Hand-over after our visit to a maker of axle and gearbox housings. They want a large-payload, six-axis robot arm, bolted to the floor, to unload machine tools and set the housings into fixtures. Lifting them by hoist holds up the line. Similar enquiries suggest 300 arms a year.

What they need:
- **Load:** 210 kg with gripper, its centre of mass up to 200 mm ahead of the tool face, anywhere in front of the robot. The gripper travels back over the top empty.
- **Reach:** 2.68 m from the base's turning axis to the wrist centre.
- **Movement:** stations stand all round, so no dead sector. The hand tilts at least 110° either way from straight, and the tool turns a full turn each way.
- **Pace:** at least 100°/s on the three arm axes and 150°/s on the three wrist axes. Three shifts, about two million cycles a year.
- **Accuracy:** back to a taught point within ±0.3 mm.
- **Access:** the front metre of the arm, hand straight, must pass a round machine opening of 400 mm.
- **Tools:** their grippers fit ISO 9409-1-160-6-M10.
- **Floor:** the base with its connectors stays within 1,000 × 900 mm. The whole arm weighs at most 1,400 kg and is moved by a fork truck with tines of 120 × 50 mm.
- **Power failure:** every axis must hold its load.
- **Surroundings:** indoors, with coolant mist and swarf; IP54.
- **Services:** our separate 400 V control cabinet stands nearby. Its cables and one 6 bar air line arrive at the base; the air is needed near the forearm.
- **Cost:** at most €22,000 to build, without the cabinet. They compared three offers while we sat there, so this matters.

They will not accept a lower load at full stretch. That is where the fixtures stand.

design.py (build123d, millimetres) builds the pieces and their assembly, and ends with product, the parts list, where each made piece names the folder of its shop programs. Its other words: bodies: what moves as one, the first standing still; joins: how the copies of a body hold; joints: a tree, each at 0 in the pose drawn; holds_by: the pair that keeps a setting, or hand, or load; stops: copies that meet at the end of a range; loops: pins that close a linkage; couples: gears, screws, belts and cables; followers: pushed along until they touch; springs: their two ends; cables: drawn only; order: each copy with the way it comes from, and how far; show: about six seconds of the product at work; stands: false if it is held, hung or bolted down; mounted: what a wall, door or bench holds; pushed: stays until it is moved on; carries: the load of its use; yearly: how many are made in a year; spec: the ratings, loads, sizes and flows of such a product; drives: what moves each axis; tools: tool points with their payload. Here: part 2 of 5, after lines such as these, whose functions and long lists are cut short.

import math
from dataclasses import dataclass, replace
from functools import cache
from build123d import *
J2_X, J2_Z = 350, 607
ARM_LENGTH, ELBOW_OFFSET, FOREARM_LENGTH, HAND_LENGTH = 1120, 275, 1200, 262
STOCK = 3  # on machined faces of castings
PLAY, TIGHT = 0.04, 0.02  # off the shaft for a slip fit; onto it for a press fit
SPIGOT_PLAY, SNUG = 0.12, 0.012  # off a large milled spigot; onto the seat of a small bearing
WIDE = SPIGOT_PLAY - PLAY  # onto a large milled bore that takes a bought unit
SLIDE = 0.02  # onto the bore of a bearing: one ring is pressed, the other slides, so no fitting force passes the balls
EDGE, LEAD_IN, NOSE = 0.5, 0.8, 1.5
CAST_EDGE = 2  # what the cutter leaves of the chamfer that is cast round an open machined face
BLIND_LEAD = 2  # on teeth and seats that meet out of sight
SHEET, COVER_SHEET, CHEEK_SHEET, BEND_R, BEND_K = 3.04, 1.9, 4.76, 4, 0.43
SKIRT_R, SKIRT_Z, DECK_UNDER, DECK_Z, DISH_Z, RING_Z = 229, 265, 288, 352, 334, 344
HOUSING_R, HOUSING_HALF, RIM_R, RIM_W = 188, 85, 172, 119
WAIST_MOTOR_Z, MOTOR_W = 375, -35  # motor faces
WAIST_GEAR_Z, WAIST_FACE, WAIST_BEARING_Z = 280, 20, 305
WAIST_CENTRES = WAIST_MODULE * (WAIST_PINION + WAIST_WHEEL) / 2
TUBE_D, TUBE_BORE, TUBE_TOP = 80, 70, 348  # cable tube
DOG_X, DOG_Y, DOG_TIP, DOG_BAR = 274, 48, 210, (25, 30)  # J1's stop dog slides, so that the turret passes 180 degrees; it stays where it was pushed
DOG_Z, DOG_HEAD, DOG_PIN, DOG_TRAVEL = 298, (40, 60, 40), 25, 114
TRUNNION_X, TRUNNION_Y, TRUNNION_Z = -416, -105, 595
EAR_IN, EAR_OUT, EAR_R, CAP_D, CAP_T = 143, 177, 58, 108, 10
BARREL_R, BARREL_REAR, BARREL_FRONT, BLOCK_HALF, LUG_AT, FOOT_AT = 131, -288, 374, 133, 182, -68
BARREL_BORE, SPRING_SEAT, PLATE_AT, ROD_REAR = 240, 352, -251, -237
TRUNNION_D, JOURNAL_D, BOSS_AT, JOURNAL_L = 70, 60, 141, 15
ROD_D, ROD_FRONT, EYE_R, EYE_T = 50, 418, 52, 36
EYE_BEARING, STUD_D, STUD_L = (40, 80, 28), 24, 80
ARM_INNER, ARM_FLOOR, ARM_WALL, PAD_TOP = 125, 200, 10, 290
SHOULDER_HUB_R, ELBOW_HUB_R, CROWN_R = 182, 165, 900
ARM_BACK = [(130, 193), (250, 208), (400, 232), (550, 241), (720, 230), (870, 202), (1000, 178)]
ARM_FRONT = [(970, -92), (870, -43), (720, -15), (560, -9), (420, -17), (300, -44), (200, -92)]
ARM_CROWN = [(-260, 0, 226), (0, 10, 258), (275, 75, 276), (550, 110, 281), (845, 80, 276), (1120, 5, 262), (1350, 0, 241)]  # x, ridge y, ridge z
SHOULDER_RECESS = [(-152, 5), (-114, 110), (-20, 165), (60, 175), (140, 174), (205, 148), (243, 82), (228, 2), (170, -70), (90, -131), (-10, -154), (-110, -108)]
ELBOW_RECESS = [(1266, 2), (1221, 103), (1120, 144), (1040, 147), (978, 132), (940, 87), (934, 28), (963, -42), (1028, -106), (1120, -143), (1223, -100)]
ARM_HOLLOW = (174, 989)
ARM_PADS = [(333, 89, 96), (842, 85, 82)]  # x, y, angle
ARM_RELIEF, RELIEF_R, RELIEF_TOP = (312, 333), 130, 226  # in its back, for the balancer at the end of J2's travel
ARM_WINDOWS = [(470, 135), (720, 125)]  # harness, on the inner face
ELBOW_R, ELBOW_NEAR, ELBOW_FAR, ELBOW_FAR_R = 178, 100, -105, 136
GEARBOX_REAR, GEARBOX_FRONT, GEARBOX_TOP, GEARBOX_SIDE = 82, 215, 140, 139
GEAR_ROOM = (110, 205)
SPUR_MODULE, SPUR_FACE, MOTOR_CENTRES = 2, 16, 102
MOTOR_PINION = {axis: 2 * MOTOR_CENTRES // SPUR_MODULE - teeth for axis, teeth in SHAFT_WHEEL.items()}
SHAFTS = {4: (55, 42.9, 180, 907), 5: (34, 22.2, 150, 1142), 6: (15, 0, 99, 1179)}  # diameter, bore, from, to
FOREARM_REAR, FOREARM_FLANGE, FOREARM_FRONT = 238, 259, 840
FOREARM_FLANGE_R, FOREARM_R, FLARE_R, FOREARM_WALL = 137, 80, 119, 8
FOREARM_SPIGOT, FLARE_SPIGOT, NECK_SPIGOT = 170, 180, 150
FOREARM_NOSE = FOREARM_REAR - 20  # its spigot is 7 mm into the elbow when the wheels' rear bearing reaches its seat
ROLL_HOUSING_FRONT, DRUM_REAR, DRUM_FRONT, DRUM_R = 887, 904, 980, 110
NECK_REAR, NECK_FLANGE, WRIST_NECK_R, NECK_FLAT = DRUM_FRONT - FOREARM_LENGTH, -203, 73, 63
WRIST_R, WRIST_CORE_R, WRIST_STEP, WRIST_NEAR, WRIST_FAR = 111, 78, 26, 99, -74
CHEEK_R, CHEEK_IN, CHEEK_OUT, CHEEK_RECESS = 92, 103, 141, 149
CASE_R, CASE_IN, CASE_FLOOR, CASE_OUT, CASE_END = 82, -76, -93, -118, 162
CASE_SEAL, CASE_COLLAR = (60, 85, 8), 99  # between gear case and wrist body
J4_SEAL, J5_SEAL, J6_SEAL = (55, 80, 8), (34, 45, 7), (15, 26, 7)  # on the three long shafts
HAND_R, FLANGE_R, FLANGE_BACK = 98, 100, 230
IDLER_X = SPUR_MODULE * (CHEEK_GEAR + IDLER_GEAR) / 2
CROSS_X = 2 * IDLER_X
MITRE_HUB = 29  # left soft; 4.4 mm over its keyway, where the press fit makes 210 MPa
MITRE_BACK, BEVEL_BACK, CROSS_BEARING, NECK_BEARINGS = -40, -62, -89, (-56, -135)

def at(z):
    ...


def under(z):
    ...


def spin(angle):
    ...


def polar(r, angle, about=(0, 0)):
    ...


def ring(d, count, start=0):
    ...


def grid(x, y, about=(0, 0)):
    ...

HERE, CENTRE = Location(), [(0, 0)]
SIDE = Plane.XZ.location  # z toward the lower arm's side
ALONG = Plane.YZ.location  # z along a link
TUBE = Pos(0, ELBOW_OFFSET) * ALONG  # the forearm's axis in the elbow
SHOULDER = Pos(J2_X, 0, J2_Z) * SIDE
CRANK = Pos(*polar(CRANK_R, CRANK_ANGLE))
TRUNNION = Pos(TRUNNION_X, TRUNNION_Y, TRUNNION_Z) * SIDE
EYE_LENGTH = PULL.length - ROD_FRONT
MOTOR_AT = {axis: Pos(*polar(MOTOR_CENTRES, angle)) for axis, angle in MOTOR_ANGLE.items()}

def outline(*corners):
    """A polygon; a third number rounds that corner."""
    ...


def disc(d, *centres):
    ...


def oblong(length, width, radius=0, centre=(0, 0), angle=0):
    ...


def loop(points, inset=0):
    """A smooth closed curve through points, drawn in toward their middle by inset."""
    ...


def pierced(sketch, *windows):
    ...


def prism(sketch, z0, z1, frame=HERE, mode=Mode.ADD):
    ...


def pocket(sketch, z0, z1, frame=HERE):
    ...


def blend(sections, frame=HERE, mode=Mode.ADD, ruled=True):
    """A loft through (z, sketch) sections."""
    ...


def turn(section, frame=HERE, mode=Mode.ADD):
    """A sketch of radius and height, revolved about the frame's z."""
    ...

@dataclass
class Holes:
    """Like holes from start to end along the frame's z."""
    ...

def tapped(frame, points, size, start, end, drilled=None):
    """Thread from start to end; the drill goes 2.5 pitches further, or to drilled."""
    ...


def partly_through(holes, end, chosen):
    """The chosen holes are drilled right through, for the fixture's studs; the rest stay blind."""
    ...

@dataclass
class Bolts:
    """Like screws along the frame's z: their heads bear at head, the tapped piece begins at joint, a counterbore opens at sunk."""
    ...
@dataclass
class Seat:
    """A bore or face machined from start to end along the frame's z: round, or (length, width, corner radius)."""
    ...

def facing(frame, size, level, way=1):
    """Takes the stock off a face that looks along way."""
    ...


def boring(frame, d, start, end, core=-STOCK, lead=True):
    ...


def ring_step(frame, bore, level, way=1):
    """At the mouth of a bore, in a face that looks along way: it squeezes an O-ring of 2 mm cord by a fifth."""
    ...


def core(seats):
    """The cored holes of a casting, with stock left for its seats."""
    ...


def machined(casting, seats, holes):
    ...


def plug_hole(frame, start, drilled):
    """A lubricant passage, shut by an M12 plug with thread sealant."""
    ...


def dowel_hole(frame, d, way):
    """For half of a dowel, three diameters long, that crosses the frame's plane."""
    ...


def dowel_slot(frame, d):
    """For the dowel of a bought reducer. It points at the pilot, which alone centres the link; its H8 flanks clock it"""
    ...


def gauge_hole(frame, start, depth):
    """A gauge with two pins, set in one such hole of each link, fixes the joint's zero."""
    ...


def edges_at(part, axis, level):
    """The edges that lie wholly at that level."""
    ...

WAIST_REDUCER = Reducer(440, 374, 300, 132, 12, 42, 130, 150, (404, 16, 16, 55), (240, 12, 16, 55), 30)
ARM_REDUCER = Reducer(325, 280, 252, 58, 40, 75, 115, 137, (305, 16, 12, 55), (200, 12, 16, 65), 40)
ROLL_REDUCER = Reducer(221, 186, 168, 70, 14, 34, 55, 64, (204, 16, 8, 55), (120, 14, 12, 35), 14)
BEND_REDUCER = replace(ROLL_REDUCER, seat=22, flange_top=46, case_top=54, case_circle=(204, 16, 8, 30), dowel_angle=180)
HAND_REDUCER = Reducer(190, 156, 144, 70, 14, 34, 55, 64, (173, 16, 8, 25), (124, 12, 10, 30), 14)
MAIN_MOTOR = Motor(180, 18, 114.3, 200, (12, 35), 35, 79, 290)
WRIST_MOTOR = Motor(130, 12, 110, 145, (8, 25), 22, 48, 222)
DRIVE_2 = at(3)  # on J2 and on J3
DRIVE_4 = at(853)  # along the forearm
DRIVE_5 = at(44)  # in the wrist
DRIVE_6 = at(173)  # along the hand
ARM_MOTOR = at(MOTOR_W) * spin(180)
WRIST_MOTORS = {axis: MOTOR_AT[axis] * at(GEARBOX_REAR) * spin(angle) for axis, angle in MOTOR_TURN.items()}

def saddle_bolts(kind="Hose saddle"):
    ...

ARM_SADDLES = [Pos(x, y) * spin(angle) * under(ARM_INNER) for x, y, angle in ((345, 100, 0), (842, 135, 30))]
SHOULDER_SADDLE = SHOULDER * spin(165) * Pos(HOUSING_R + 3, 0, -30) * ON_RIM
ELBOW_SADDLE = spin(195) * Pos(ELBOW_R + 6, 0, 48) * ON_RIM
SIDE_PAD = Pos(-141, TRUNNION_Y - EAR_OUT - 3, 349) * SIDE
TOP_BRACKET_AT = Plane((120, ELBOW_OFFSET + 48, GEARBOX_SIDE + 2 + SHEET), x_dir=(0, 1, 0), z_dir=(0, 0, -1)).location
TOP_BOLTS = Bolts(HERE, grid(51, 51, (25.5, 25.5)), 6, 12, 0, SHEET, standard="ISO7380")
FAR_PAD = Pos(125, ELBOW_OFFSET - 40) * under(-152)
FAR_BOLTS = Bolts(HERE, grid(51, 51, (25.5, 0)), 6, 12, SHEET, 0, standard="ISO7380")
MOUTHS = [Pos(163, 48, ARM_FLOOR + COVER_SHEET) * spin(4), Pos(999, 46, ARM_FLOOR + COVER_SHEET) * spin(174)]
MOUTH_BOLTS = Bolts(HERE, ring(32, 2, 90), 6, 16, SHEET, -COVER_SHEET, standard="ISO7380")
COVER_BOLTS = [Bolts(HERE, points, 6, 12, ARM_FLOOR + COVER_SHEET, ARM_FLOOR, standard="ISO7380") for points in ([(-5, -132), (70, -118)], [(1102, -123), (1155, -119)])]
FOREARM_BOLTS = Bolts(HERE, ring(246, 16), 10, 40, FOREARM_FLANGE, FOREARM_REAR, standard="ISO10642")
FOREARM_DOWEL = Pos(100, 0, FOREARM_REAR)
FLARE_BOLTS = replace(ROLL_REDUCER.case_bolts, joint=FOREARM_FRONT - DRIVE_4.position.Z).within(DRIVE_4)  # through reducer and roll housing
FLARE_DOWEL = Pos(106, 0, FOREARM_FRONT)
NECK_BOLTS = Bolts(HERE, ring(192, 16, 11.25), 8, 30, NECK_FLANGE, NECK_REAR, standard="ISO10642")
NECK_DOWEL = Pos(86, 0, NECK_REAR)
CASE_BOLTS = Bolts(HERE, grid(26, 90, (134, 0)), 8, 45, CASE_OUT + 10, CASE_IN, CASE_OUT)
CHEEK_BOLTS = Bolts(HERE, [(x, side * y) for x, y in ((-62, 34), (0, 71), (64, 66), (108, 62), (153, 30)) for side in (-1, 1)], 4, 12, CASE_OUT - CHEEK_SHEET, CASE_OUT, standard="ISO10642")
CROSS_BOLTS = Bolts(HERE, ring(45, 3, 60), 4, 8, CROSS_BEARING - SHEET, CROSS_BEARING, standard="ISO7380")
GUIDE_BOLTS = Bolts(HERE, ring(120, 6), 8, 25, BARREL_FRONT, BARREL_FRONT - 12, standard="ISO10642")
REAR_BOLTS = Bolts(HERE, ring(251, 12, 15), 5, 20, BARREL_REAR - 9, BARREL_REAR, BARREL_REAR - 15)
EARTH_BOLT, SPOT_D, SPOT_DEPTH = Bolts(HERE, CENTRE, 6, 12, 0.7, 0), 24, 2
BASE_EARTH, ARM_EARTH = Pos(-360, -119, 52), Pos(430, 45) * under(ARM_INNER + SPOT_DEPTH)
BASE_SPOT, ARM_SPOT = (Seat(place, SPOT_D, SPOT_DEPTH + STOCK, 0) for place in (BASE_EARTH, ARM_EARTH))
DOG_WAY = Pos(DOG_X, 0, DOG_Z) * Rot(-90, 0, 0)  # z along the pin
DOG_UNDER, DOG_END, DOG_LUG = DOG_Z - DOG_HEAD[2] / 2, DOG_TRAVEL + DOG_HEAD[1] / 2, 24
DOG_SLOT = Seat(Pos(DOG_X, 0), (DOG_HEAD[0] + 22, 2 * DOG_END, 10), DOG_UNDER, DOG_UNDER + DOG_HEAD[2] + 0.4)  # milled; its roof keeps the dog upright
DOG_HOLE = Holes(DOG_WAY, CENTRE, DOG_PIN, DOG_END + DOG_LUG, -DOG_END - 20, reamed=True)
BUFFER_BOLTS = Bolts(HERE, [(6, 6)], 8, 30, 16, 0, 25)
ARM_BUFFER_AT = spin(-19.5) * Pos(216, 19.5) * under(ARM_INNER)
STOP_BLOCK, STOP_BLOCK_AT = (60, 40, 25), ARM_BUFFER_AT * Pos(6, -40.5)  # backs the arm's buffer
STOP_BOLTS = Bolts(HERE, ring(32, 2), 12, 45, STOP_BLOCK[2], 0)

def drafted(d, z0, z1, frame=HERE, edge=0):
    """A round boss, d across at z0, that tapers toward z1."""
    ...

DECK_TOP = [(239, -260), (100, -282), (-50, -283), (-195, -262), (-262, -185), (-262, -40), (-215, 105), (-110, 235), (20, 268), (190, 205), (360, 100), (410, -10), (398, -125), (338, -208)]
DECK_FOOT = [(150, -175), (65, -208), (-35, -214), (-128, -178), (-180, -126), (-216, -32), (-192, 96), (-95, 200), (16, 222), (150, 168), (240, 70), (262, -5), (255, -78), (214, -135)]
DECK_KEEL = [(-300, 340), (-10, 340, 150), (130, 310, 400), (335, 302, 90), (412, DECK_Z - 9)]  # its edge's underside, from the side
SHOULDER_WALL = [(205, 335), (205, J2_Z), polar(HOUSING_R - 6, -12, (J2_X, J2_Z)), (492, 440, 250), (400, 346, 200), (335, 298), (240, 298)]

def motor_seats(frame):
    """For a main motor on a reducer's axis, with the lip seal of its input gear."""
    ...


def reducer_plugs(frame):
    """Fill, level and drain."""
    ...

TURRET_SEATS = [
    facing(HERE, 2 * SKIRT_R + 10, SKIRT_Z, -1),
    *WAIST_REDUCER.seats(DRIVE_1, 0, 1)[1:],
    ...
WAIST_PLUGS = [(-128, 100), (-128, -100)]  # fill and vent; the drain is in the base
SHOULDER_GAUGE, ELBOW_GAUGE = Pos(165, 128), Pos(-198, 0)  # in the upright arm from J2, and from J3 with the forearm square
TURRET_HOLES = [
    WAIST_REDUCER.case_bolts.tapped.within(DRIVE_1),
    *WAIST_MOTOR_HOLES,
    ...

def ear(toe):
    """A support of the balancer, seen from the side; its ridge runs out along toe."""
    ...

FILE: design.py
def turret_deck():
    """The dished deck on its round skirt, with the balancer's near support."""
    with BuildPart() as support:
        prism(ear([(-145, 469), (-57, 400), (30, 364), (90, 349)]), EAR_IN - TRUNNION_Y, EAR_OUT - TRUNNION_Y, SIDE)
        fillet(support.edges().filter_by(GeomType.LINE, reverse=True), 4)
        pocket(outline((-70, 300), (100, 300), (100, 343), (-70, 343)), 0, 300, SIDE)
        prism(oblong(145, 50, 8), -40, STOCK, SIDE_PAD)
    with BuildPart() as deck:
        prism(loop(DECK_TOP), DECK_UNDER, DECK_Z)
        fillet(edges_at(deck, Axis.Z, DECK_Z), 3)
        prism(outline(*DECK_KEEL, (412, 400), (-300, 400)), -300, 300, SIDE, Mode.INTERSECT)
        blend([(DECK_UNDER, loop(DECK_FOOT)), (DECK_Z - 8, loop(DECK_TOP, 7))])
        seat = WAIST_REDUCER.flange / 2 + 4
        turn(outline((0, SKIRT_Z - STOCK), (seat, SKIRT_Z - STOCK), (seat, SKIRT_Z + 1), (SKIRT_R, SKIRT_Z + 1), (SKIRT_R, SKIRT_Z + 6), (SKIRT_R - 14, DECK_UNDER + 24), (0, DECK_UNDER + 24)))
        turn(outline((0, RING_Z), (57, RING_Z), (58, RING_Z - 4), (69, RING_Z - 4, 2), (71, DISH_Z), (110, DISH_Z, 100), (215, DECK_Z + 1), (0, DECK_Z + 1)), mode=Mode.SUBTRACT)
        add(support.part)
    return deck.part


def shoulder_housing():
    with BuildPart() as housing:
        prism(outline(*SHOULDER_WALL), -HOUSING_HALF, HOUSING_HALF, SIDE)
        prism(disc(2 * HOUSING_R), -HOUSING_HALF, HOUSING_HALF, SHOULDER * spin(-90))
        fillet(edges_at(housing, Axis.Y, HOUSING_HALF) + edges_at(housing, Axis.Y, -HOUSING_HALF), 8)
        prism(disc(2 * RIM_R), 0, RIM_W + STOCK, SHOULDER * spin(-90))
        chamfer(edges_at(housing, Axis.Y, -RIM_W - STOCK), STOCK + CAST_EDGE)
        prism(outline((140, 335), (150, 480, 200), (185, 560), (230, 560), (230, 335)), -HOUSING_HALF + 10, 30, SIDE)
        # Pockets and gussets on the motor's side
        for corners, floor in (([(130, 345), (320, 345), (320, 600), (130, 600)], -2), ([(334, 356, 8), (392, 356, 30), (474, 440, 100), (500, 520), (334, 520)], 24)):
            pocket(pierced(outline(*corners), disc(2 * HOUSING_R + 2, (J2_X, J2_Z))), -HOUSING_HALF - 1, floor, SIDE)
        for x in (220, 300):
            prism(outline((0, 340), (235 - x / 3, 340), (80, 598 - 0.58 * x), (0, 598 - 0.58 * x)), x, x + 16, ALONG)
        pocket(outline((238, DECK_Z + 1), (312, DECK_Z + 1), (326, 415, 6), (238, 445, 6)), 15, HOUSING_HALF + 1, SIDE)
        pocket(outline((345, 355, 9), (440, 422, 12), (351, 415, 6)), 40, HOUSING_HALF + 1, SIDE)
        prism(outline((300, 783), (329, 794, 14), (378, 888, 27), (417, 784, 14), (440, 764), (370, 770)), HOUSING_HALF - 22, HOUSING_HALF - 2, SIDE)  # lifting lug
        prism(outline((515, 572), (594, 564, 3), (594, 549, 3), (542, 527, 60), (506, 484), (480, 500)), HOUSING_HALF - 9, RIM_W - 3, SIDE)  # forward stop
        prism(outline((228, 340), (228, 402), (252, 436.5), (260, 436.5, 3), (260, 340)), 10, ARM_INNER - 2, SIDE)  # carries the rear buffer
        prism(Pos(SHOULDER_GAUGE.position * 0.93) * oblong(56, 28, 14, angle=38), 52, 76, SHOULDER * spin(90))
    return housing.part


@cache
def turret_casting():
    with BuildPart() as part:
        add(shoulder_housing())
        prism(ear([(-150, 450), (-118, 330)]), -EAR_IN - TRUNNION_Y, -EAR_OUT - TRUNNION_Y, SIDE)
        for side in (1, -1):
            prism(disc(CAP_D - 2), side * (EAR_OUT - 2), side * (EAR_OUT + 1 + STOCK), TRUNNION)
        prism(outline((-244, 330), (-262, 408, 4), (-248, 408, 4), (-228, 330)), -EAR_IN - TRUNNION_Y - 5, EAR_IN - TRUNNION_Y + 5, SIDE)  # ties the two supports
        # Waist motor pad and bosses
        prism(oblong(184, 200, 22, (0, WAIST_CENTRES + 8)), DISH_Z - 18, WAIST_MOTOR_Z + STOCK)
        chamfer(edges_at(part, Axis.Z, WAIST_MOTOR_Z + STOCK), STOCK + CAST_EDGE)
        prism(oblong(48, 44, 6, (107, -22)), DISH_Z - 4, DECK_Z)
        prism(oblong(24, 86, 5), -10, 0, SHOULDER_SADDLE)
        prism(disc(30, *WAIST_PLUGS), DISH_Z, DECK_Z + 2)
        add(turret_deck())
        # Gear rooms
        core(TURRET_SEATS)
        turn(outline((0, SKIRT_Z), (172, SKIRT_Z), (170, WAIST_BEARING_Z - 1, 14), (0, WAIST_BEARING_Z - 1)), mode=Mode.SUBTRACT)
        pocket(pierced(loop(DECK_TOP, 16), disc(2 * SKIRT_R - 8), oblong(800, 800, centre=(-290, 0)), oblong(900, 520, centre=(0, 110))), DECK_UNDER - 1, DECK_Z - 18)  # the deck stays solid under the shoulder
        for y, length in ((DOG_END - STOCK, DOG_LUG + STOCK), (-DOG_END - 34, 34 + STOCK)):  # lugs at the ends of the dog's slot
            prism(oblong(DOG_SLOT.size[0] + 8, length, 3, (DOG_X, y + length / 2)), DOG_UNDER, DECK_Z - 10)
        pocket(oblong(*[size - 2 * STOCK + 1 for size in DOG_SLOT.size[:2]], 8), DOG_UNDER - 1, DOG_SLOT.end - STOCK, DOG_SLOT.frame)
        pocket(disc(DOG_PIN + 7), DOG_HOLE.start, DOG_HOLE.start + 60, DOG_WAY)
        pocket(oblong(104, 20, 6, (0, 358)), -280, -214, SIDE)
        pocket(disc(TUBE_D + 6), SKIRT_Z, RING_Z)
        pocket(disc(78, (0, WAIST_CENTRES)), WAIST_GEAR_Z - 4, WAIST_MOTOR_Z)
        pocket(disc(62), MOTOR_W, 10, SHOULDER)
        # Pockets on the motor's side and inside the supports
        turn(outline((0, -HOUSING_HALF - 30), (174, -HOUSING_HALF - 30), (171, -18, 10), (121, -18, 8), (117, MOTOR_W - STOCK), (0, MOTOR_W - STOCK)), SHOULDER * spin(-90), Mode.SUBTRACT)
        pocket(outline((330, 362, 8), (400, 362, 8), (462, 440, 8), (400, 420), (330, 414, 8)), -HOUSING_HALF - 1, 22, SIDE)
        for side in (1, -1):
            pocket(outline((-372, 524, 10), (-226, 388, 20), (-150, 388, 10), (-168, 450, 60), (-250, 540, 100), (-332, 594, 10)), side * (EAR_IN - 1) - TRUNNION_Y, side * (EAR_IN + 18) - TRUNNION_Y, SIDE)
    return part.part


def make_turret():
    return machined(turret_casting(), TURRET_SEATS, TURRET_HOLES)


# ================================================================ lower arm
HUBS = [DRIVE_2, Pos(ARM_LENGTH, 0) * DRIVE_2]
JACK_LUG, JACK_BORE, JACK_TOP = (-34, 233), 70, 222
JACK_UNDER = ARM_INNER + 9  # the balancer's rod swings under it
ARM_EYE = (1235, -165)
CRANK_SHANK, CRANK_COLLAR, CRANK_FACE, CRANK_FLOOR, CRANK_TOP = 50, 76, 136, 159, 188
# The screw passes through the whole pin into the arm. The balancer bends the pin with 1,290 N m at its collar, which 180 kN keep seated up to 2,450
# (1,900 with 140 kN left); at the filleted shoulder they press with 160 MPa or more against 102 of bending, so it never sees tension
CRANK_BOLT = Bolts(HERE, CENTRE, 20, 80, CRANK_TOP - 81, CRANK_FLOOR)
ARM_OUTPUT_BOLTS = ARM_REDUCER.output_bolts()
HUB_FACE = DRIVE_2.position.Z + ARM_OUTPUT_BOLTS.head
ARM_SEATS = [
    *[ARM_REDUCER.carrier_seat(hub, DRIVE_2.position.Z + ARM_REDUCER.output - ARM_INNER) for hub in HUBS],
    *[dowel_slot(hub * ARM_REDUCER.dowel, 10) for hub in HUBS],
    ARM_SPOT,
    *[facing(hub, 228, ARM_OUTPUT_BOLTS.head) for hub in HUBS],
    Seat(CRANK, CRANK_COLLAR + 2, ARM_INNER - 1, CRANK_FACE),
    Seat(CRANK, CRANK_SHANK, CRANK_FACE, CRANK_FLOOR, lead=True),
    Seat(Pos(*JACK_LUG), JACK_BORE, JACK_TOP + 20, JACK_TOP - 12),
]
HUB_WEB = 164
ARM_PLUGS = [plug_hole(Pos(x, 0), HUB_WEB, HUB_WEB - 24) for x in (0, ARM_LENGTH)]
ARM_HOLES = [
    *[ARM_OUTPUT_BOLTS.clear.within(hub) for hub in HUBS],
    *[tapped(Pos(x, y) * spin(angle), [(-26, 0), (0, 0), (26, 0)], 8, PAD_TOP, PAD_TOP - 14).chamfered for x, y, angle in ARM_PADS],
    *[MOUTH_BOLTS.tapped.within(place) for place in MOUTHS],
    *[bolts.tapped for bolts in COVER_BOLTS],
    Holes(HERE, [ARM_EYE], 22, 245, 178),
    Holes(HERE, [JACK_LUG], 10, JACK_TOP - 12, JACK_TOP - 25),  # to drive the plug out
    tapped(ARM_EARTH, CENTRE, EARTH_BOLT.size, 0, -ARM_WALL - 2),
    *[saddle_bolts().tapped.within(place) for place in ARM_SADDLES],
    tapped(CRANK, CENTRE, CRANK_BOLT.size, CRANK_FLOOR, CRANK_TOP + 5),
    BUFFER_BOLTS.tapped.within(ARM_BUFFER_AT),
    STOP_BOLTS.tapped.within(STOP_BLOCK_AT),
    *[gauge_hole(place * under(ARM_INNER), 0, 12) for place in (SHOULDER_GAUGE, Pos(ARM_LENGTH, 0) * ELBOW_GAUGE)],
    *ARM_PLUGS,
]


def arm_outline(inset):
    shoulder, elbow, j3 = SHOULDER_HUB_R - inset, ELBOW_HUB_R - inset, (ARM_LENGTH, 0)
    with BuildSketch() as sketch:
        with BuildLine():
            CenterArc((0, 0), shoulder, 94, 206)
            CenterArc(j3, elbow, -118, 202)
            Spline(polar(shoulder, 94), *[(x, y - inset) for x, y in ARM_BACK], polar(elbow, 84, j3), tangents=[polar(1, 4), polar(1, -6)])
            Spline(polar(elbow, -118, j3), *[(x, y + inset) for x, y in ARM_FRONT], polar(shoulder, 300), tangents=[polar(1, 152), polar(1, 210)])
        make_face()
    return sketch.sketch


def arm_crown(drop=0):
    """Sections of all that lies under the arm's crowned outer face."""
    sections, half = [], 340
    for x, y, z in ARM_CROWN:
        eaves = z - drop - half**2 / (2 * CROWN_R)
        with BuildSketch() as section:
            with BuildLine():
                ThreePointArc((y - half, eaves), (y, z - drop), (y + half, eaves))
                Polyline((y + half, eaves), (y + half, 100), (y - half, 100), (y - half, eaves))
            make_face()
        sections.append((x, section.sketch))
    return sections


def arm_lugs():
    """The lug for the balancer's jack at the shoulder, and the lifting lug at the elbow."""
    def jack(inset):
        return outline((-125 + inset, 118), (-88 + inset, 172, 70), (-68 + inset, 277 - inset, 38 - inset), (12 - inset, 277 - inset, 38 - inset), (12 - inset, 200, 20), (70 - inset, 178), (-20, 168))

    with BuildPart() as lugs:
        prism(outline((1080, -144), (1124, -160, 80), (1170, -164, 120), (1262, -202, 22), (1257, -110, 50), (1265, -62), (1214, -115)), 150, 300)
        turn(outline((0, 150), (ELBOW_HUB_R - 15, 150), (250, 228), (250, 300), (0, 300)), Pos(ARM_LENGTH, 0), Mode.INTERSECT)
        blend([(JACK_UNDER, jack(0)), (300, jack(4))])
        blend(arm_crown(1), ALONG, Mode.INTERSECT, ruled=False)
    return lugs.part


@cache
def arm_skin():
    with BuildPart() as part:
        blend([(ARM_INNER, arm_outline(0)), (300, arm_outline(4))])
        blend(arm_crown(), ALONG, Mode.INTERSECT, ruled=False)
        fillet([e for e in part.edges() if min((e @ t).Z for t in (0, 1)) > ARM_FLOOR], 9)
        add(arm_lugs())
        turn(outline((0, ARM_INNER), (RIM_R - 1, ARM_INNER), (RIM_R - 1.2, ARM_INNER + 8), (ELBOW_HUB_R - 4, 184), (0, 184)), Pos(ARM_LENGTH, 0) * spin(160))
        drafted(90, ARM_INNER, CRANK_TOP, CRANK, 5)
        blend([(ARM_INNER, oblong(92, 50, 8, (48, 192))), (CRANK_TOP - 3, oblong(89, 47, 8, (48, 192)))])
        for x, y, angle in ARM_PADS:
            blend([(262, oblong(114, 62, 31, (x, y), angle)), (PAD_TOP, oblong(106, 54, 27, (x, y), angle))])
            fillet(part.edges(Select.NEW), 6)
        blend([(ARM_INNER, oblong(24, 32, 3, (1278, 22), 8)), (238, oblong(19, 27, 3, (1278, 22), 8))])  # sighting mark
    return part.part


@cache
def arm_hollow():
    with BuildPart() as room:
        prism(arm_outline(ARM_WALL + 3), ARM_INNER + ARM_WALL, 300)
        blend(arm_crown(ARM_WALL), ALONG, Mode.INTERSECT, ruled=False)
        (start, end), ledge = ARM_HOLLOW, ARM_FLOOR - 18
        prism(outline((start, 0), (1075, 0), (1075, ledge), (end, ledge), (end, 300), (start, 300)), -300, 300, SIDE, Mode.INTERSECT)
        pocket(disc(ARM_REDUCER.carrier + 2 * ARM_WALL, (ARM_LENGTH, 0)), ARM_INNER, ledge)
        pocket(disc(2 * (RELIEF_R + ARM_WALL), ARM_RELIEF), ARM_INNER, RELIEF_TOP + ARM_WALL)
        pocket(oblong(110, 100, 10, (-12, -20)), -36, 0, ARM_BUFFER_AT)  # for the stop's screws
    return room.part


def jack_pocket(grown=0):
    return oblong(84 + 2 * grown, 52 + 2 * grown, 26 + grown, (JACK_LUG[0], JACK_LUG[1] - 12), 90)


def arm_window(centre=(0, 0)):
    return oblong(170, 96, 48, centre)


def arm_recess(rim, top=290):
    with BuildPart() as room:
        blend([(ARM_FLOOR, loop(rim, 4)), (top, loop(rim, 4 - (top - ARM_FLOOR) / 15))])
        fillet(edges_at(room, Axis.Z, ARM_FLOOR), 5)
    return room.part


@cache
def arm_casting():
    with BuildPart() as part:
        add(arm_skin())
        for room in (arm_recess(SHOULDER_RECESS), arm_recess(ELBOW_RECESS), arm_hollow()):
            add(room, mode=Mode.SUBTRACT)
        for x in (0, ARM_LENGTH):  # dishes on both sides of each hub's web
            turn(outline((0, HUB_WEB), (80, HUB_WEB, 10), (82, HUB_FACE + STOCK), (116, HUB_FACE + STOCK), (117, ARM_FLOOR + 1), (0, ARM_FLOOR + 1)), Pos(x, 0), Mode.SUBTRACT)
            turn(outline((0, ARM_INNER), (72, ARM_INNER), (70, HUB_WEB - 17, 4), (0, HUB_WEB - 17)), Pos(x, 0), Mode.SUBTRACT)
        ribs = [oblong(500, 14, angle=angle) for angle in (20, 65, 110, 155)]
        pocket(pierced(arm_outline(ARM_WALL + 3), disc(276), oblong(1400, 800, centre=(ARM_HOLLOW[0] + 682, 0)), *ribs), ARM_INNER - 1, 176)
        pocket(jack_pocket(), ARM_INNER - 1, JACK_TOP - 24)
        pocket(disc(2 * RELIEF_R, ARM_RELIEF), ARM_INNER - 1, RELIEF_TOP)
        for centre in ARM_WINDOWS:
            pocket(arm_window(centre), ARM_INNER - 1, ARM_INNER + ARM_WALL + 1)
        core(ARM_SEATS)
    return part.part


def make_lower_arm():
    return machined(arm_casting(), ARM_SEATS, ARM_HOLES)


# ================================================================ elbow
STOP_PAD, STOP_TOP = Pos(172, 76) * spin(24), 135
BUFFER_AT = STOP_PAD * at(STOP_TOP - 25)
PINION_BEARING, PINION_BEARING_AT = (35, 47, 7), 183  # outboard of the long J4 pinion
ELBOW_SEATS = [
    Seat(HERE, 2 * RIM_R + 2, STOP_TOP + 1, RIM_W),
    *ARM_REDUCER.seats(DRIVE_2, RIM_W - 2),
    *motor_seats(HERE),
    facing(TUBE, 2 * FOREARM_FLANGE_R + 8, FOREARM_REAR),
    boring(TUBE, FOREARM_SPIGOT, FOREARM_REAR, FOREARM_NOSE - 1, 18, False),
    ring_step(TUBE, FOREARM_SPIGOT, FOREARM_REAR),
    Seat(TUBE, 42 + SLIDE, GEAR_ROOM[0], SHAFTS[6][2] - 0.5, core=3, lead=True, chamfer=BLIND_LEAD),  # with end float for the stack of wheels
    *[facing(TUBE * place, (134, 134, 30), GEARBOX_REAR, -1) for place in MOTOR_AT.values()],
    *[boring(TUBE * place, WRIST_MOTOR.spigot + WIDE / 2, 0, 6, 24) for place in WRIST_MOTORS.values()],
    boring(TUBE * MOTOR_AT[4], PINION_BEARING[1] + SLIDE, PINION_BEARING_AT - 2, PINION_BEARING_AT + 8, 14),
    facing(TOP_BRACKET_AT * Pos(27, 35), (100, 110, 10), SHEET, -1),
    facing(FAR_PAD * Pos(25, 0), (100, 100, 10), 0),
]
ELBOW_PLUGS = [plug_hole(Pos(160, ELBOW_OFFSET, -60) * Rot(-90, 0, 0), GEARBOX_TOP, 115), plug_hole(Pos(170, 182), -150, -120), *reducer_plugs(HERE)]
ELBOW_HOLES = [
    ARM_REDUCER.case_bolts.tapped.within(DRIVE_2),
    MAIN_MOTOR.bolts.tapped.within(ARM_MOTOR),
    FOREARM_BOLTS.tapped.within(TUBE),
    dowel_hole(TUBE * FOREARM_DOWEL, 10, -1),
    *[WRIST_MOTOR.bolts.tapped.within(TUBE * place) for place in WRIST_MOTORS.values()],
    TOP_BOLTS.tapped.within(TOP_BRACKET_AT),
    FAR_BOLTS.tapped.within(FAR_PAD),
    BUFFER_BOLTS.tapped.within(BUFFER_AT),
    saddle_bolts().tapped.within(ELBOW_SADDLE),
    tapped(ALONG, [(128, -38)], 10, 236, 214),  # for a lifting eye
    tapped(at(80) * spin(-58) * ALONG, CENTRE, 6, ELBOW_R + 3, ELBOW_R - 6),  # for a hose clip
    tapped(TUBE, [(128, 127), (108, 127)], 6, GEARBOX_FRONT, GEARBOX_FRONT - 10),  # for a valve bracket
    gauge_hole(spin(90) * ELBOW_GAUGE, ELBOW_NEAR - 8, 24),
    *ELBOW_PLUGS,
]

def elbow_outline(r, front, chin):
    with BuildSketch() as sketch:
        with BuildLine():
            CenterArc((0, 0), r, 80, 280 + chin)
            Spline(polar(r, chin), (front - 16, 50), (front, 170), tangents=[polar(1, chin + 90), (0, 1)])
            Polyline((front, 170), (front, 230), (GEARBOX_REAR + 12, 230))
            Spline((GEARBOX_REAR + 12, 230), polar(r, 80), tangents=[(0, -1), polar(1, 170)])
        make_face()
    return sketch.sketch


def gear_room():
    top, side = GEARBOX_TOP - 18, GEARBOX_SIDE - 18
    return outline((top, side, 20), (top, -side - 2, 20), (-108, -130, 20), (-108, 40, 30), (14, side, 20))


@cache
def elbow_casting():
    top, side = GEARBOX_TOP, GEARBOX_SIDE
    with BuildPart() as part:
        blend([(ELBOW_FAR, elbow_outline(ELBOW_FAR_R, 235, -68)), (35, elbow_outline(ELBOW_R, 229, -40)), (ELBOW_NEAR, elbow_outline(ELBOW_R + 3, 226, -36))])
        fillet(edges_at(part, Axis.Z, ELBOW_NEAR) + edges_at(part, Axis.Z, ELBOW_FAR), 7)
        prism(disc(2 * RIM_R), ELBOW_NEAR - 10, RIM_W + STOCK)
        chamfer(edges_at(part, Axis.Z, RIM_W + STOCK), STOCK + CAST_EDGE)
        # Gearbox of the wrist motors, with the forearm's flange
        prism(outline((top, side, 12), (top, -side - 2, 12), (10, -side - 2), (0, -150, 10), (-128, -150, 14), (-128, 70), (-64, 70), (-64, ELBOW_NEAR - 4), (0, side, 16)), GEARBOX_REAR - STOCK, GEARBOX_FRONT, TUBE)
        prism(outline((-92, 90), (-92, ELBOW_NEAR - 1), (-56, ELBOW_NEAR + 2, 70), (-26, 120), (-26, 90)), GEARBOX_REAR + 20, GEARBOX_FRONT - 1, TUBE)  # blends into the hub
        turn(outline((0, 195), (95, 195), (FOREARM_FLANGE_R, 224, 8), (FOREARM_FLANGE_R, FOREARM_REAR + STOCK), (0, FOREARM_REAR + STOCK)), TUBE)
        prism(oblong(76, 86, 8, (27, 35)), SHEET - STOCK, 10, TOP_BRACKET_AT)
        prism(oblong(74, 74, 8, (25, 0)), -8, STOCK, FAR_PAD)
        prism(oblong(24, 86, 5), -20, 0, ELBOW_SADDLE)
        prism(oblong(56, 28, 14, (14, 0)), ELBOW_NEAR - 30, ELBOW_NEAR - 8, spin(90) * ELBOW_GAUGE)
        # Stop pad, with the buffer's ledge
        prism(outline((-22, 20), (24, 20, 4), (14, 60, 80), (-2, 100, 3), (-40, 70)), ELBOW_NEAR - 5, STOP_TOP, STOP_PAD)
        prism(oblong(50, 46, 5, (0, 2)), ELBOW_NEAR - 5, BUFFER_AT.position.Z, STOP_PAD)
        # Rooms for gears and motors
        pocket(gear_room(), *GEAR_ROOM, TUBE)
        pocket(disc(tip_d(SPUR_MODULE, MOTOR_PINION[6]) + 8), *GEAR_ROOM, TUBE * MOTOR_AT[6])
        prism(oblong(84, 84, 30, (-12, -12)), PINION_BEARING_AT - 2, GEAR_ROOM[1] + 1, TUBE * MOTOR_AT[4])
        core(ELBOW_SEATS)
        pocket(disc(62), MOTOR_W, 10)
        pocket(outline((146, 5, 10), (200, 52, 30), (216, 132, 12), (76, 132, 8), (126, 80, 80)), ELBOW_FAR - 1, -12)
        pocket(pierced(outline((160, 10), (198, 56, 30), (205, 157, 10), (80, 157)), disc(348)), -20, ELBOW_NEAR - 18)
        turn(outline((0, ELBOW_FAR - 1), (122, ELBOW_FAR - 1), (120, MOTOR_W - STOCK, 3), (0, MOTOR_W - STOCK)), mode=Mode.SUBTRACT)
        blend([(-160, oblong(200, 200, 62)), (GEARBOX_REAR - STOCK + 0.5, oblong(140, 140, 32))], TUBE * MOTOR_AT[4], Mode.SUBTRACT)
    return part.part


def make_elbow():
    return machined(elbow_casting(), ELBOW_SEATS, ELBOW_HOLES)


# ================================================================ forearm
FOREARM_BEARING = FOREARM_REAR + 12
FOREARM_BOSSES, BOSS_TOP = (361, 628), 100
UPWARD, DOWNWARD = Rot(0, 90, 0), Rot(0, -90, 0)  # radial, from the forearm's axis
FOREARM_SEATS = [
    facing(HERE, FOREARM_SPIGOT + 20, FOREARM_NOSE, -1),
    Seat(HERE, 2 * FOREARM_FLANGE_R + 10, FOREARM_NOSE, FOREARM_REAR, FOREARM_SPIGOT - SPIGOT_PLAY, lead=True),
    boring(HERE, 115 + SLIDE, FOREARM_NOSE, FOREARM_BEARING, 4),
    boring(HERE, 80, FOREARM_BEARING + 4, FOREARM_BEARING + 12, 6),
    facing(HERE, 2 * FLARE_R + 10, FOREARM_FRONT),
    boring(HERE, FLARE_SPIGOT, FOREARM_FRONT, FOREARM_FRONT - 8, 2),
]
FOREARM_HOLES = [
    FOREARM_BOLTS.clear,
    dowel_hole(FOREARM_DOWEL, 10, 1),
    FLARE_BOLTS.tapped,
    dowel_hole(FLARE_DOWEL, 6, -1),
    *[tapped(at(z) * UPWARD, CENTRE, 10, BOSS_TOP, BOSS_TOP - 18).chamfered for z in FOREARM_BOSSES],
    Holes(at(820) * DOWNWARD, CENTRE, 14, FLARE_R + 1, 78),  # shows a leaking seal
]


@cache
def forearm_skin():
    with BuildSketch() as section:
        with BuildLine():
            nose, rear, front = FOREARM_NOSE - STOCK, FOREARM_REAR - STOCK, FOREARM_FRONT + STOCK
            spigot = FOREARM_SPIGOT / 2 + STOCK
            Polyline((FLARE_R, 802), (FLARE_R, front), (0, front), (0, nose), (spigot, nose), (spigot, rear), (FOREARM_FLANGE_R, rear), (FOREARM_FLANGE_R, FOREARM_FLANGE), (109, FOREARM_FLANGE), (107, 264), (100, 266))
            Spline((100, 266), (FOREARM_R, 345), tangents=[polar(1, 122), (0, 1)])
            Line((FOREARM_R, 345), (FOREARM_R, 665))
            TangentArc((FOREARM_R, 665), (FLARE_R, 802), tangent=(0, 1))
        make_face()
    with BuildPart() as part:
        turn(section.sketch, spin(-90))
        for z in FOREARM_BOSSES:
            turn(outline((0, 74), (28, 74), (17.5, 83, 8), (16.5, BOSS_TOP, 2), (0, BOSS_TOP)), at(z) * UPWARD)
    return part.part


@cache
def forearm_casting():
    bore = FOREARM_R - FOREARM_WALL
    with BuildPart() as part:
        add(forearm_skin())
        turn(outline((0, 250), (31, 250), (31, 278), (bore + 6, 278, 10), (bore, 345, 100), (bore, 690, 200), (85, 790, 60), (85, 850), (0, 850)), mode=Mode.SUBTRACT)
        core(FOREARM_SEATS)
    return part.part


def make_forearm():
    return machined(forearm_casting(), FOREARM_SEATS, FOREARM_HOLES)


# ================================================================ J4 housing and drum
ROLL_NOSE, ROLL_TAB, DRUM_SKIRT = FOREARM_FRONT - 6, DRUM_REAR - 2, ROLL_HOUSING_FRONT + 2
OUTPUT_4 = DRIVE_4.position.Z + ROLL_REDUCER.output
DRUM_FLOOR, DRUM_SEAL = OUTPUT_4 + ROLL_REDUCER.web, OUTPUT_4 + 2 + J5_SEAL[2]
ROLL_GAUGE = spin(-45) * UPWARD
ROLL_HOUSING_SEATS = [
    facing(HERE, FLARE_SPIGOT + 20, ROLL_NOSE, -1),
    Seat(HERE, 2 * FLARE_R + 12, ROLL_NOSE, FOREARM_FRONT, FLARE_SPIGOT - SPIGOT_PLAY, lead=True),
    boring(HERE, J4_SEAL[1], ROLL_NOSE, ROLL_NOSE + J4_SEAL[2], 4.5),
    boring(DRIVE_4, ROLL_REDUCER.flange + 3, ROLL_TAB - DRIVE_4.position.Z, ROLL_REDUCER.seat, lead=False),
    *ROLL_REDUCER.seats(DRIVE_4, 0, 1)[1:],
]
ROLL_PLUGS = [plug_hole(at(850) * spin(angle) * UPWARD, FLARE_R, 60) for angle in (-22.5, -112.5)]  # fill and drain
ROLL_HOUSING_HOLES = [replace(FLARE_BOLTS, head=ROLL_REDUCER.seat, sunk=None).clear, dowel_hole(FLARE_DOWEL, 6, 1), gauge_hole(at(858) * ROLL_GAUGE, FLARE_R, 10), *ROLL_PLUGS]
DRUM_SEATS = [
    facing(HERE, 2 * FLARE_R + 12, DRUM_SKIRT, -1),
    ROLL_REDUCER.carrier_seat(DRIVE_4, 6),
    dowel_slot(DRIVE_4 * ROLL_REDUCER.dowel, 6),
    boring(HERE, J5_SEAL[1], OUTPUT_4 + 2, DRUM_SEAL, 9),
    facing(HERE, 2 * DRUM_R + 10, DRUM_FRONT),
    boring(HERE, NECK_SPIGOT, DRUM_FRONT, DRUM_FLOOR, lead=False),
    ring_step(HERE, NECK_SPIGOT, DRUM_FRONT),
]
DRUM_HOLES = [
    ROLL_REDUCER.output_bolts().clear.within(DRIVE_4),
    NECK_BOLTS.tapped.within(at(FOREARM_LENGTH)),
    dowel_hole(at(FOREARM_LENGTH) * NECK_DOWEL, 6, -1),
    gauge_hole(at(922) * ROLL_GAUGE, DRUM_R + 2, 10),
]


@cache
def roll_housing_skin():
    with BuildPart() as part:
        drafted(2 * FLARE_R + 0.2, FOREARM_FRONT - STOCK, ROLL_HOUSING_FRONT, edge=2)
        drafted(FLARE_SPIGOT + 2 * STOCK, FOREARM_FRONT - STOCK, ROLL_NOSE - STOCK)
        blend([(ROLL_HOUSING_FRONT - 5, oblong(25, 22, 2, (0, 106.5))), (ROLL_TAB, oblong(24, 21, 2, (0, 106.5)))])  # sighting mark
    return part.part


@cache
def roll_housing_casting():
    with BuildPart() as part:
        add(roll_housing_skin())
        core(ROLL_HOUSING_SEATS)
        pocket(disc(62), ROLL_NOSE, ROLL_TAB)
    return part.part


def make_roll_housing():
    return machined(roll_housing_casting(), ROLL_HOUSING_SEATS, ROLL_HOUSING_HOLES)


@cache
def roll_drum_skin():
    with BuildPart() as part:
        drafted(2 * DRUM_R + 3.6, DRUM_REAR, DRUM_FRONT + STOCK)
        drafted(203, DRUM_REAR, DRUM_SKIRT - STOCK)
        blend([(DRUM_SKIRT - STOCK, oblong(23, 13, 2, (0, 102))), (DRUM_REAR, oblong(24, 14, 2, (0, 102)))])
        blend([(DRUM_REAR, oblong(25, 20, 2, (0, 108))), (DRUM_REAR + 33, oblong(23, 18, 2, (0, 108)))])  # sighting mark
        blend([(DRUM_REAR + 18, oblong(8, 20, 3, (0, 122))), (DRUM_REAR + 34, oblong(10, 21, 3, (0, 122)))], mode=Mode.SUBTRACT)
    return part.part


@cache
def roll_drum_casting():
    with BuildPart() as part:
        add(roll_drum_skin())
        turn(outline((0, DRUM_SKIRT - 5), (96, DRUM_SKIRT - 5), (95, OUTPUT_4 - 6, 3), (0, OUTPUT_4 - 6)), mode=Mode.SUBTRACT)
        core(DRUM_SEATS)
        turn(outline((0, 900), (37, 900), (36, OUTPUT_4 + 2), (0, OUTPUT_4 + 2)), mode=Mode.SUBTRACT)
        turn(outline((0, DRUM_FLOOR - 1), (36, DRUM_FLOOR - 1), (37, DRUM_FRONT), (0, DRUM_FRONT)), mode=Mode.SUBTRACT)
    return part.part


def make_roll_drum():
    return machined(roll_drum_casting(), DRUM_SEATS, DRUM_HOLES)


# ================================================================ wrist body
NECK_NOSE, WRIST_FACE, CASE_LIP = NECK_REAR - 6, DRIVE_5.position.Z + BEND_REDUCER.seat, CASE_IN + CASE_SEAL[2]
NECK_PLUG = NECK_BEARINGS[1] + 10  # on the wet side of the retainer
PLUG_SUNK = 1.5  # the wrist's plug holes begin so far outside their plugs, clear of the sloping skin
BEND_GAUGE, HAND_GAUGE = spin(67.5) * ALONG, spin(-45) * UPWARD
RETAINER_BOLTS = Bolts(HERE, ring(96, 4, 45), 5, 16, NECK_BEARINGS[1] - 6, NECK_BEARINGS[1])
J5_CASE_HOLES = partly_through(BEND_REDUCER.case_bolts.tapped.within(DRIVE_5), -22, lambda p: p[0] > -30)
WRIST_SEATS = [
    facing(ALONG, NECK_SPIGOT + 20, NECK_NOSE, -1),
    Seat(ALONG, 2 * DRUM_R + 10, NECK_NOSE, NECK_REAR, NECK_SPIGOT - SPIGOT_PLAY, lead=True),
    boring(ALONG, 114, NECK_NOSE, NECK_BEARINGS[1]),
    boring(ALONG, 80 + SLIDE, NECK_BEARINGS[1], NECK_BEARINGS[0], 20, False),
    Seat(ALONG, 76.5, NECK_BEARINGS[0], -28),
    boring(HERE, 2 * WRIST_R + 3, WRIST_NECK_R + 1, WRIST_FACE, lead=False),
    *BEND_REDUCER.seats(DRIVE_5, 0, -STOCK)[1:],
    facing(HERE, 80, CROSS_BEARING, -1),
    Seat(HERE, CASE_COLLAR + 5, CROSS_BEARING, CASE_LIP + 1, CASE_SEAL[0] - SLIDE, lead=True),
    boring(HERE, 35 + SLIDE, CROSS_BEARING, MITRE_BACK),
    boring(HERE, MITRE_HUB + 2, MITRE_BACK, MITRE_BACK + 5, 1, False),
]
# Each of the wrist's three gear rooms has an inlet and an outlet, which stands open while grease is pumped in. At J5 and J6 the outlet lies beyond the reducer.
WRIST_PLUGS = [plug_hole(ALONG * at(NECK_PLUG) * DOWNWARD, NECK_FLAT + EDGE + PLUG_SUNK, 40), plug_hole(ALONG, WRIST_CORE_R + PLUG_SUNK, 45)]  # inlet; vent of the bevel gears' room
WRIST_HOLES = [
    NECK_BOLTS.clear.within(ALONG),
    dowel_hole(ALONG * NECK_DOWEL, 6, 1),
    RETAINER_BOLTS.tapped.within(ALONG),
    CROSS_BOLTS.tapped,
    *J5_CASE_HOLES,
    gauge_hole(at(52) * BEND_GAUGE, WRIST_R, 10),
    *WRIST_PLUGS,
]


@cache
def wrist_casting():
    spigot = NECK_SPIGOT / 2 + STOCK
    with BuildPart() as part:
        turn(outline((0, NECK_NOSE - STOCK), (spigot, NECK_NOSE - STOCK), (spigot, NECK_REAR - STOCK), (DRUM_R, NECK_REAR - STOCK), (DRUM_R, NECK_FLANGE, 2), (WRIST_NECK_R, NECK_FLANGE, 9), (WRIST_NECK_R, -10), (0, -10)), ALONG * spin(-90))
        for side in (1, -1):  # reliefs for the hand at the ends of its travel
            pocket(outline((0, side * NECK_FLAT), (-122, side * NECK_FLAT, 60), (-190, side * (WRIST_NECK_R + 1)), (0, side * 80)), -80, 80)
        turn(outline((0, CROSS_BEARING - STOCK), (34, CROSS_BEARING - STOCK), (34, WRIST_FAR), (WRIST_CORE_R, WRIST_FAR, 8), (WRIST_CORE_R, WRIST_STEP, 4), (WRIST_R, WRIST_STEP, 8), (WRIST_R, WRIST_FACE + STOCK), (0, WRIST_FACE + STOCK)))
        turn(outline((0, MITRE_BACK + 4), (50, MITRE_BACK + 4, 6), (50, 50), (0, 50)), mode=Mode.SUBTRACT)  # room of the bevel gears
        pocket(oblong(22, 12, 5, (-36, 0)), NECK_PLUG - 6, -10, ALONG)  # leads the grease past the neck's bearings
        core(WRIST_SEATS)
    return part.part


def make_wrist_body():
    return machined(wrist_casting(), WRIST_SEATS, WRIST_HOLES)


# ================================================================ wrist fork and its gear case
CROSS, IDLER, CASE_SPIGOT = Pos(CROSS_X, 0), Pos(IDLER_X, 0), 56
HAND_FACE = DRIVE_6.position.Z + HAND_REDUCER.seat
CHEEK_FLOOR = DRIVE_5.position.Z + BEND_REDUCER.output_bolts().head
OUTPUT_5, CHEEK_PAD = DRIVE_5.position.Z + BEND_REDUCER.output, 140
CHEEK_OUTLET = tapped(HERE, CENTRE, 20, CHEEK_FLOOR, OUTPUT_5 - 3)  # for J5's grease, under the cheek cap
FORK_SEATS = [
    boring(HERE, CHEEK_RECESS, CHEEK_OUT, CHEEK_FLOOR),
    facing(HERE, BEND_REDUCER.bore + 12, OUTPUT_5 - 5, -1),
    Seat(HERE, CHEEK_PAD + 1, OUTPUT_5 - 5, OUTPUT_5, BEND_REDUCER.bore - SPIGOT_PLAY, lead=True),
    dowel_slot(DRIVE_5 * BEND_REDUCER.dowel, 6),
    Seat(Pos(CASE_END - 44, 0), (90, 170, 10), -100, CASE_IN),
    boring(CROSS, CASE_SPIGOT, CASE_IN, -14, 2, False),
    ring_step(CROSS, CASE_SPIGOT, CASE_IN, -1),
    facing(ALONG, 2 * HAND_R + 10, HAND_FACE),
    *HAND_REDUCER.seats(ALONG * DRIVE_6, 0, -STOCK)[1:],
]
FORK_PLUGS = [plug_hole(ALONG * at(165) * DOWNWARD, HAND_R, 25)]
CAP_LOCK = tapped(spin(120) * ALONG, [(0, CHEEK_FLOOR + 7)], 6, CHEEK_R, CHEEK_RECESS / 2 - 2)
FORK_HOLES = [
    BEND_REDUCER.output_bolts().clear.within(DRIVE_5),
    HAND_REDUCER.case_bolts.tapped.within(ALONG * DRIVE_6),
    CASE_BOLTS.tapped,
    CAP_LOCK,
    gauge_hole(at(118) * BEND_GAUGE, CHEEK_R + 5, 13),
    gauge_hole(ALONG * at(166) * HAND_GAUGE, HAND_R, 10),
    *FORK_PLUGS,
    CHEEK_OUTLET,
]
CASE_SEATS = [
    facing(CROSS, 80, MITRE_BACK + 4),
    Seat(CROSS, 104, MITRE_BACK + 4, CASE_IN, CASE_SPIGOT - 2 * PLAY, lead=True),
    facing(HERE, CASE_COLLAR + 14, CASE_LIP),
    Seat(HERE, 184, CASE_LIP, CASE_IN, CASE_COLLAR),
    *[facing(Pos(CROSS_X - 20, side * 60), (128, 52, 10), CASE_IN) for side in (1, -1)],
    boring(HERE, CASE_SEAL[1] - TIGHT, CASE_LIP, CROSS_BEARING, 6),
    facing(Pos(40, 0), (264, 184, 10), CASE_OUT, -1),
    Seat(CROSS, 57, CASE_FLOOR - 1, CROSS_BEARING),
    boring(CROSS, 35 + SLIDE, CROSS_BEARING, MITRE_BACK),
    boring(CROSS, MITRE_HUB + 2, MITRE_BACK + 4, MITRE_BACK - 1, 4, False),
    Seat(IDLER, 30, CASE_FLOOR - 1, CASE_FLOOR + 2),
]
CASE_PLUGS = [plug_hole(spin(angle) * Pos(0, aside, (CASE_FLOOR + CASE_OUT) / 2) * ALONG, CASE_R + PLUG_SUNK, 40) for angle, aside in ((180, 0), (85, -80))]  # inlet and outlet
CASE_HOLES = [CASE_BOLTS.clear, CHEEK_BOLTS.tapped, CROSS_BOLTS.tapped.within(CROSS), Holes(IDLER, CENTRE, 15, CASE_FLOOR + 2, CASE_IN + 1, reamed=True)]


def cheek_outline(r, *corners):
    """A round end about J5, and half of the corners beyond it."""
    x, y = corners[0][:2]
    touch = math.degrees(math.atan2(y, x) + math.acos(r / math.hypot(x, y)))
    with BuildSketch() as sketch:
        Circle(r)
        add(outline(polar(r, -touch), *[(c[0], -c[1], *c[2:]) for c in corners], *corners[::-1], polar(r, touch)))
    return sketch.sketch


def case_outline(grown=0):
    return cheek_outline(CASE_R + grown, (138, 70 + grown, 30), (CASE_END + grown - 1, 50 + grown, 10))


@cache
def fork_casting():
    with BuildPart() as part:
        prism(cheek_outline(CHEEK_R, (105, 76, 150), (175, 76)), 30, CHEEK_OUT + 5)
        prism(outline((-100, CHEEK_IN), (116, CHEEK_IN, 6), (126, 80, 20), (146, 56), (146, 35), (166, 35), (166, 60), (160, 90, 15), (141, 103, 22), (116, CHEEK_OUT, 34), (-100, CHEEK_OUT)), -100, 100, SIDE, Mode.INTERSECT)
        rim = [e for e in part.edges() if (e @ 0.5).Z > CHEEK_IN + 1 and abs((e @ 0.5).Y) > 60 and (e @ 0.5).X < 60 and abs((e % 0.5).Z) < 0.5]
        fillet(rim, 5)
        turn(outline((0, WRIST_NEAR + 1), (101, WRIST_NEAR + 1), (101, CHEEK_IN + 2, 1.5), (0, CHEEK_IN + 2)), spin(180))  # dust lip
        turn(outline((0, 140), (70, 140), (HAND_R, 157, 3), (HAND_R, HAND_FACE + STOCK), (0, HAND_FACE + STOCK)), ALONG * spin(-90))
        # Nose for the last bevel pair, and the gear case's pad
        turn(outline((0, CASE_IN), (36, CASE_IN), (36, 10, 20), (0, 10)), CROSS)
        turn(outline((0, 122), (39, 122, 12), (39, 145), (0, 145)), ALONG)
        prism(outline((88, -18, 10), (113, -56, 10), (160, -58), (160, 58), (113, 56, 10), (88, 18, 10)), CASE_IN - STOCK, -52)
        pocket(disc(60), 132, HAND_FACE, ALONG)
        core(FORK_SEATS)
        spigot, rim, face = BEND_REDUCER.bore / 2 + STOCK, BEND_REDUCER.carrier / 2 + 3, OUTPUT_5 - STOCK
        turn(outline((spigot, 90), (rim, 90), (rim, OUTPUT_5 + 2, 2), (CHEEK_PAD / 2, OUTPUT_5 + 2, 1.5), (CHEEK_PAD / 2, face), (spigot, face)), mode=Mode.SUBTRACT)
        turn(outline((0, 90), (28, 90), (27, OUTPUT_5 + 2), (0, OUTPUT_5 + 2)), mode=Mode.SUBTRACT)
    return part.part


def make_wrist_fork():
    return machined(fork_casting(), FORK_SEATS, FORK_HOLES)


@cache
def case_skin():
    with BuildPart() as part:
        blend([(CASE_OUT - STOCK, case_outline()), (CASE_IN + STOCK, case_outline(1.1))])
        drafted(CASE_SPIGOT + 2 * STOCK + 2, CASE_IN, MITRE_BACK + 4 + STOCK, CROSS)
        drafted(CASE_COLLAR + 2 * STOCK, CASE_IN, CASE_LIP + STOCK)
    return part.part


def case_room(inset=0):
    return loop([(-50, 0), (-34, 38), (10, 52), (65, 47), (105, 32), (140, 29), (157.5, 0), (140, -29), (105, -32), (65, -47), (10, -52), (-34, -38)], inset)


@cache
def case_casting():
    with BuildPart() as part:
        add(case_skin())
        pocket(case_room(), CASE_OUT - 5, CASE_FLOOR)
        core(CASE_SEATS)
    return part.part


def make_gear_case():
    return machined(case_casting(), CASE_SEATS, CASE_HOLES + CASE_PLUGS)


# ================================================================ balancer barrel and rod eye
GUIDE_D, GUIDE_FLANGE, TRUNNION_BOSS = 90, 145, 124
BARREL_SEATS = [
    facing(HERE, 2 * BARREL_R + 10, BARREL_REAR, -1),
    Seat(HERE, BARREL_BORE + 1, BARREL_REAR, BARREL_REAR + 7, lead=True),
    facing(HERE, (290, 290, 10), BARREL_FRONT),
    boring(HERE, GUIDE_FLANGE + 1, BARREL_FRONT, BARREL_FRONT - 12),
    boring(HERE, GUIDE_D, BARREL_FRONT - 12, BARREL_FRONT - 26, 6),
    *[seat for side in (1, -1) for seat in (facing(ALONG, TRUNNION_BOSS + 14, side * BOSS_AT, side), boring(ALONG, JOURNAL_D + 8, side * BOSS_AT, side * (BOSS_AT - JOURNAL_L), 0.5))],
]
BARREL_HOLES = [tapped(HERE, GUIDE_BOLTS.points, GUIDE_BOLTS.size, GUIDE_BOLTS.joint, SPRING_SEAT - 8), REAR_BOLTS.tapped, tapped(Rot(-90, 0, 0), grid(116, 2 * LUG_AT), 10, BARREL_R + 7, BARREL_R - 8).chamfered]
EYE_SEATS = [
    *[facing(Pos(111 - EYE_LENGTH, 0), (170, 110, 10), side * EYE_T / 2, side) for side in (1, -1)],
    boring(HERE, EYE_BEARING[1] - TIGHT, EYE_T / 2, -EYE_BEARING[2] / 2, 12),
    facing(ALONG, (80, 80, 10), -EYE_LENGTH, -1),
]
EYE_HOLES = [tapped(ALONG, CENTRE, STUD_D, -EYE_LENGTH, STUD_L / 2 + 5 - EYE_LENGTH)]


def octagon(half, corner):
    return outline(*[p for x, y in grid(2, 2) for p in ([(x * half, y * (half - corner)), (x * (half - corner), y * half)][:: int(x * y)])])
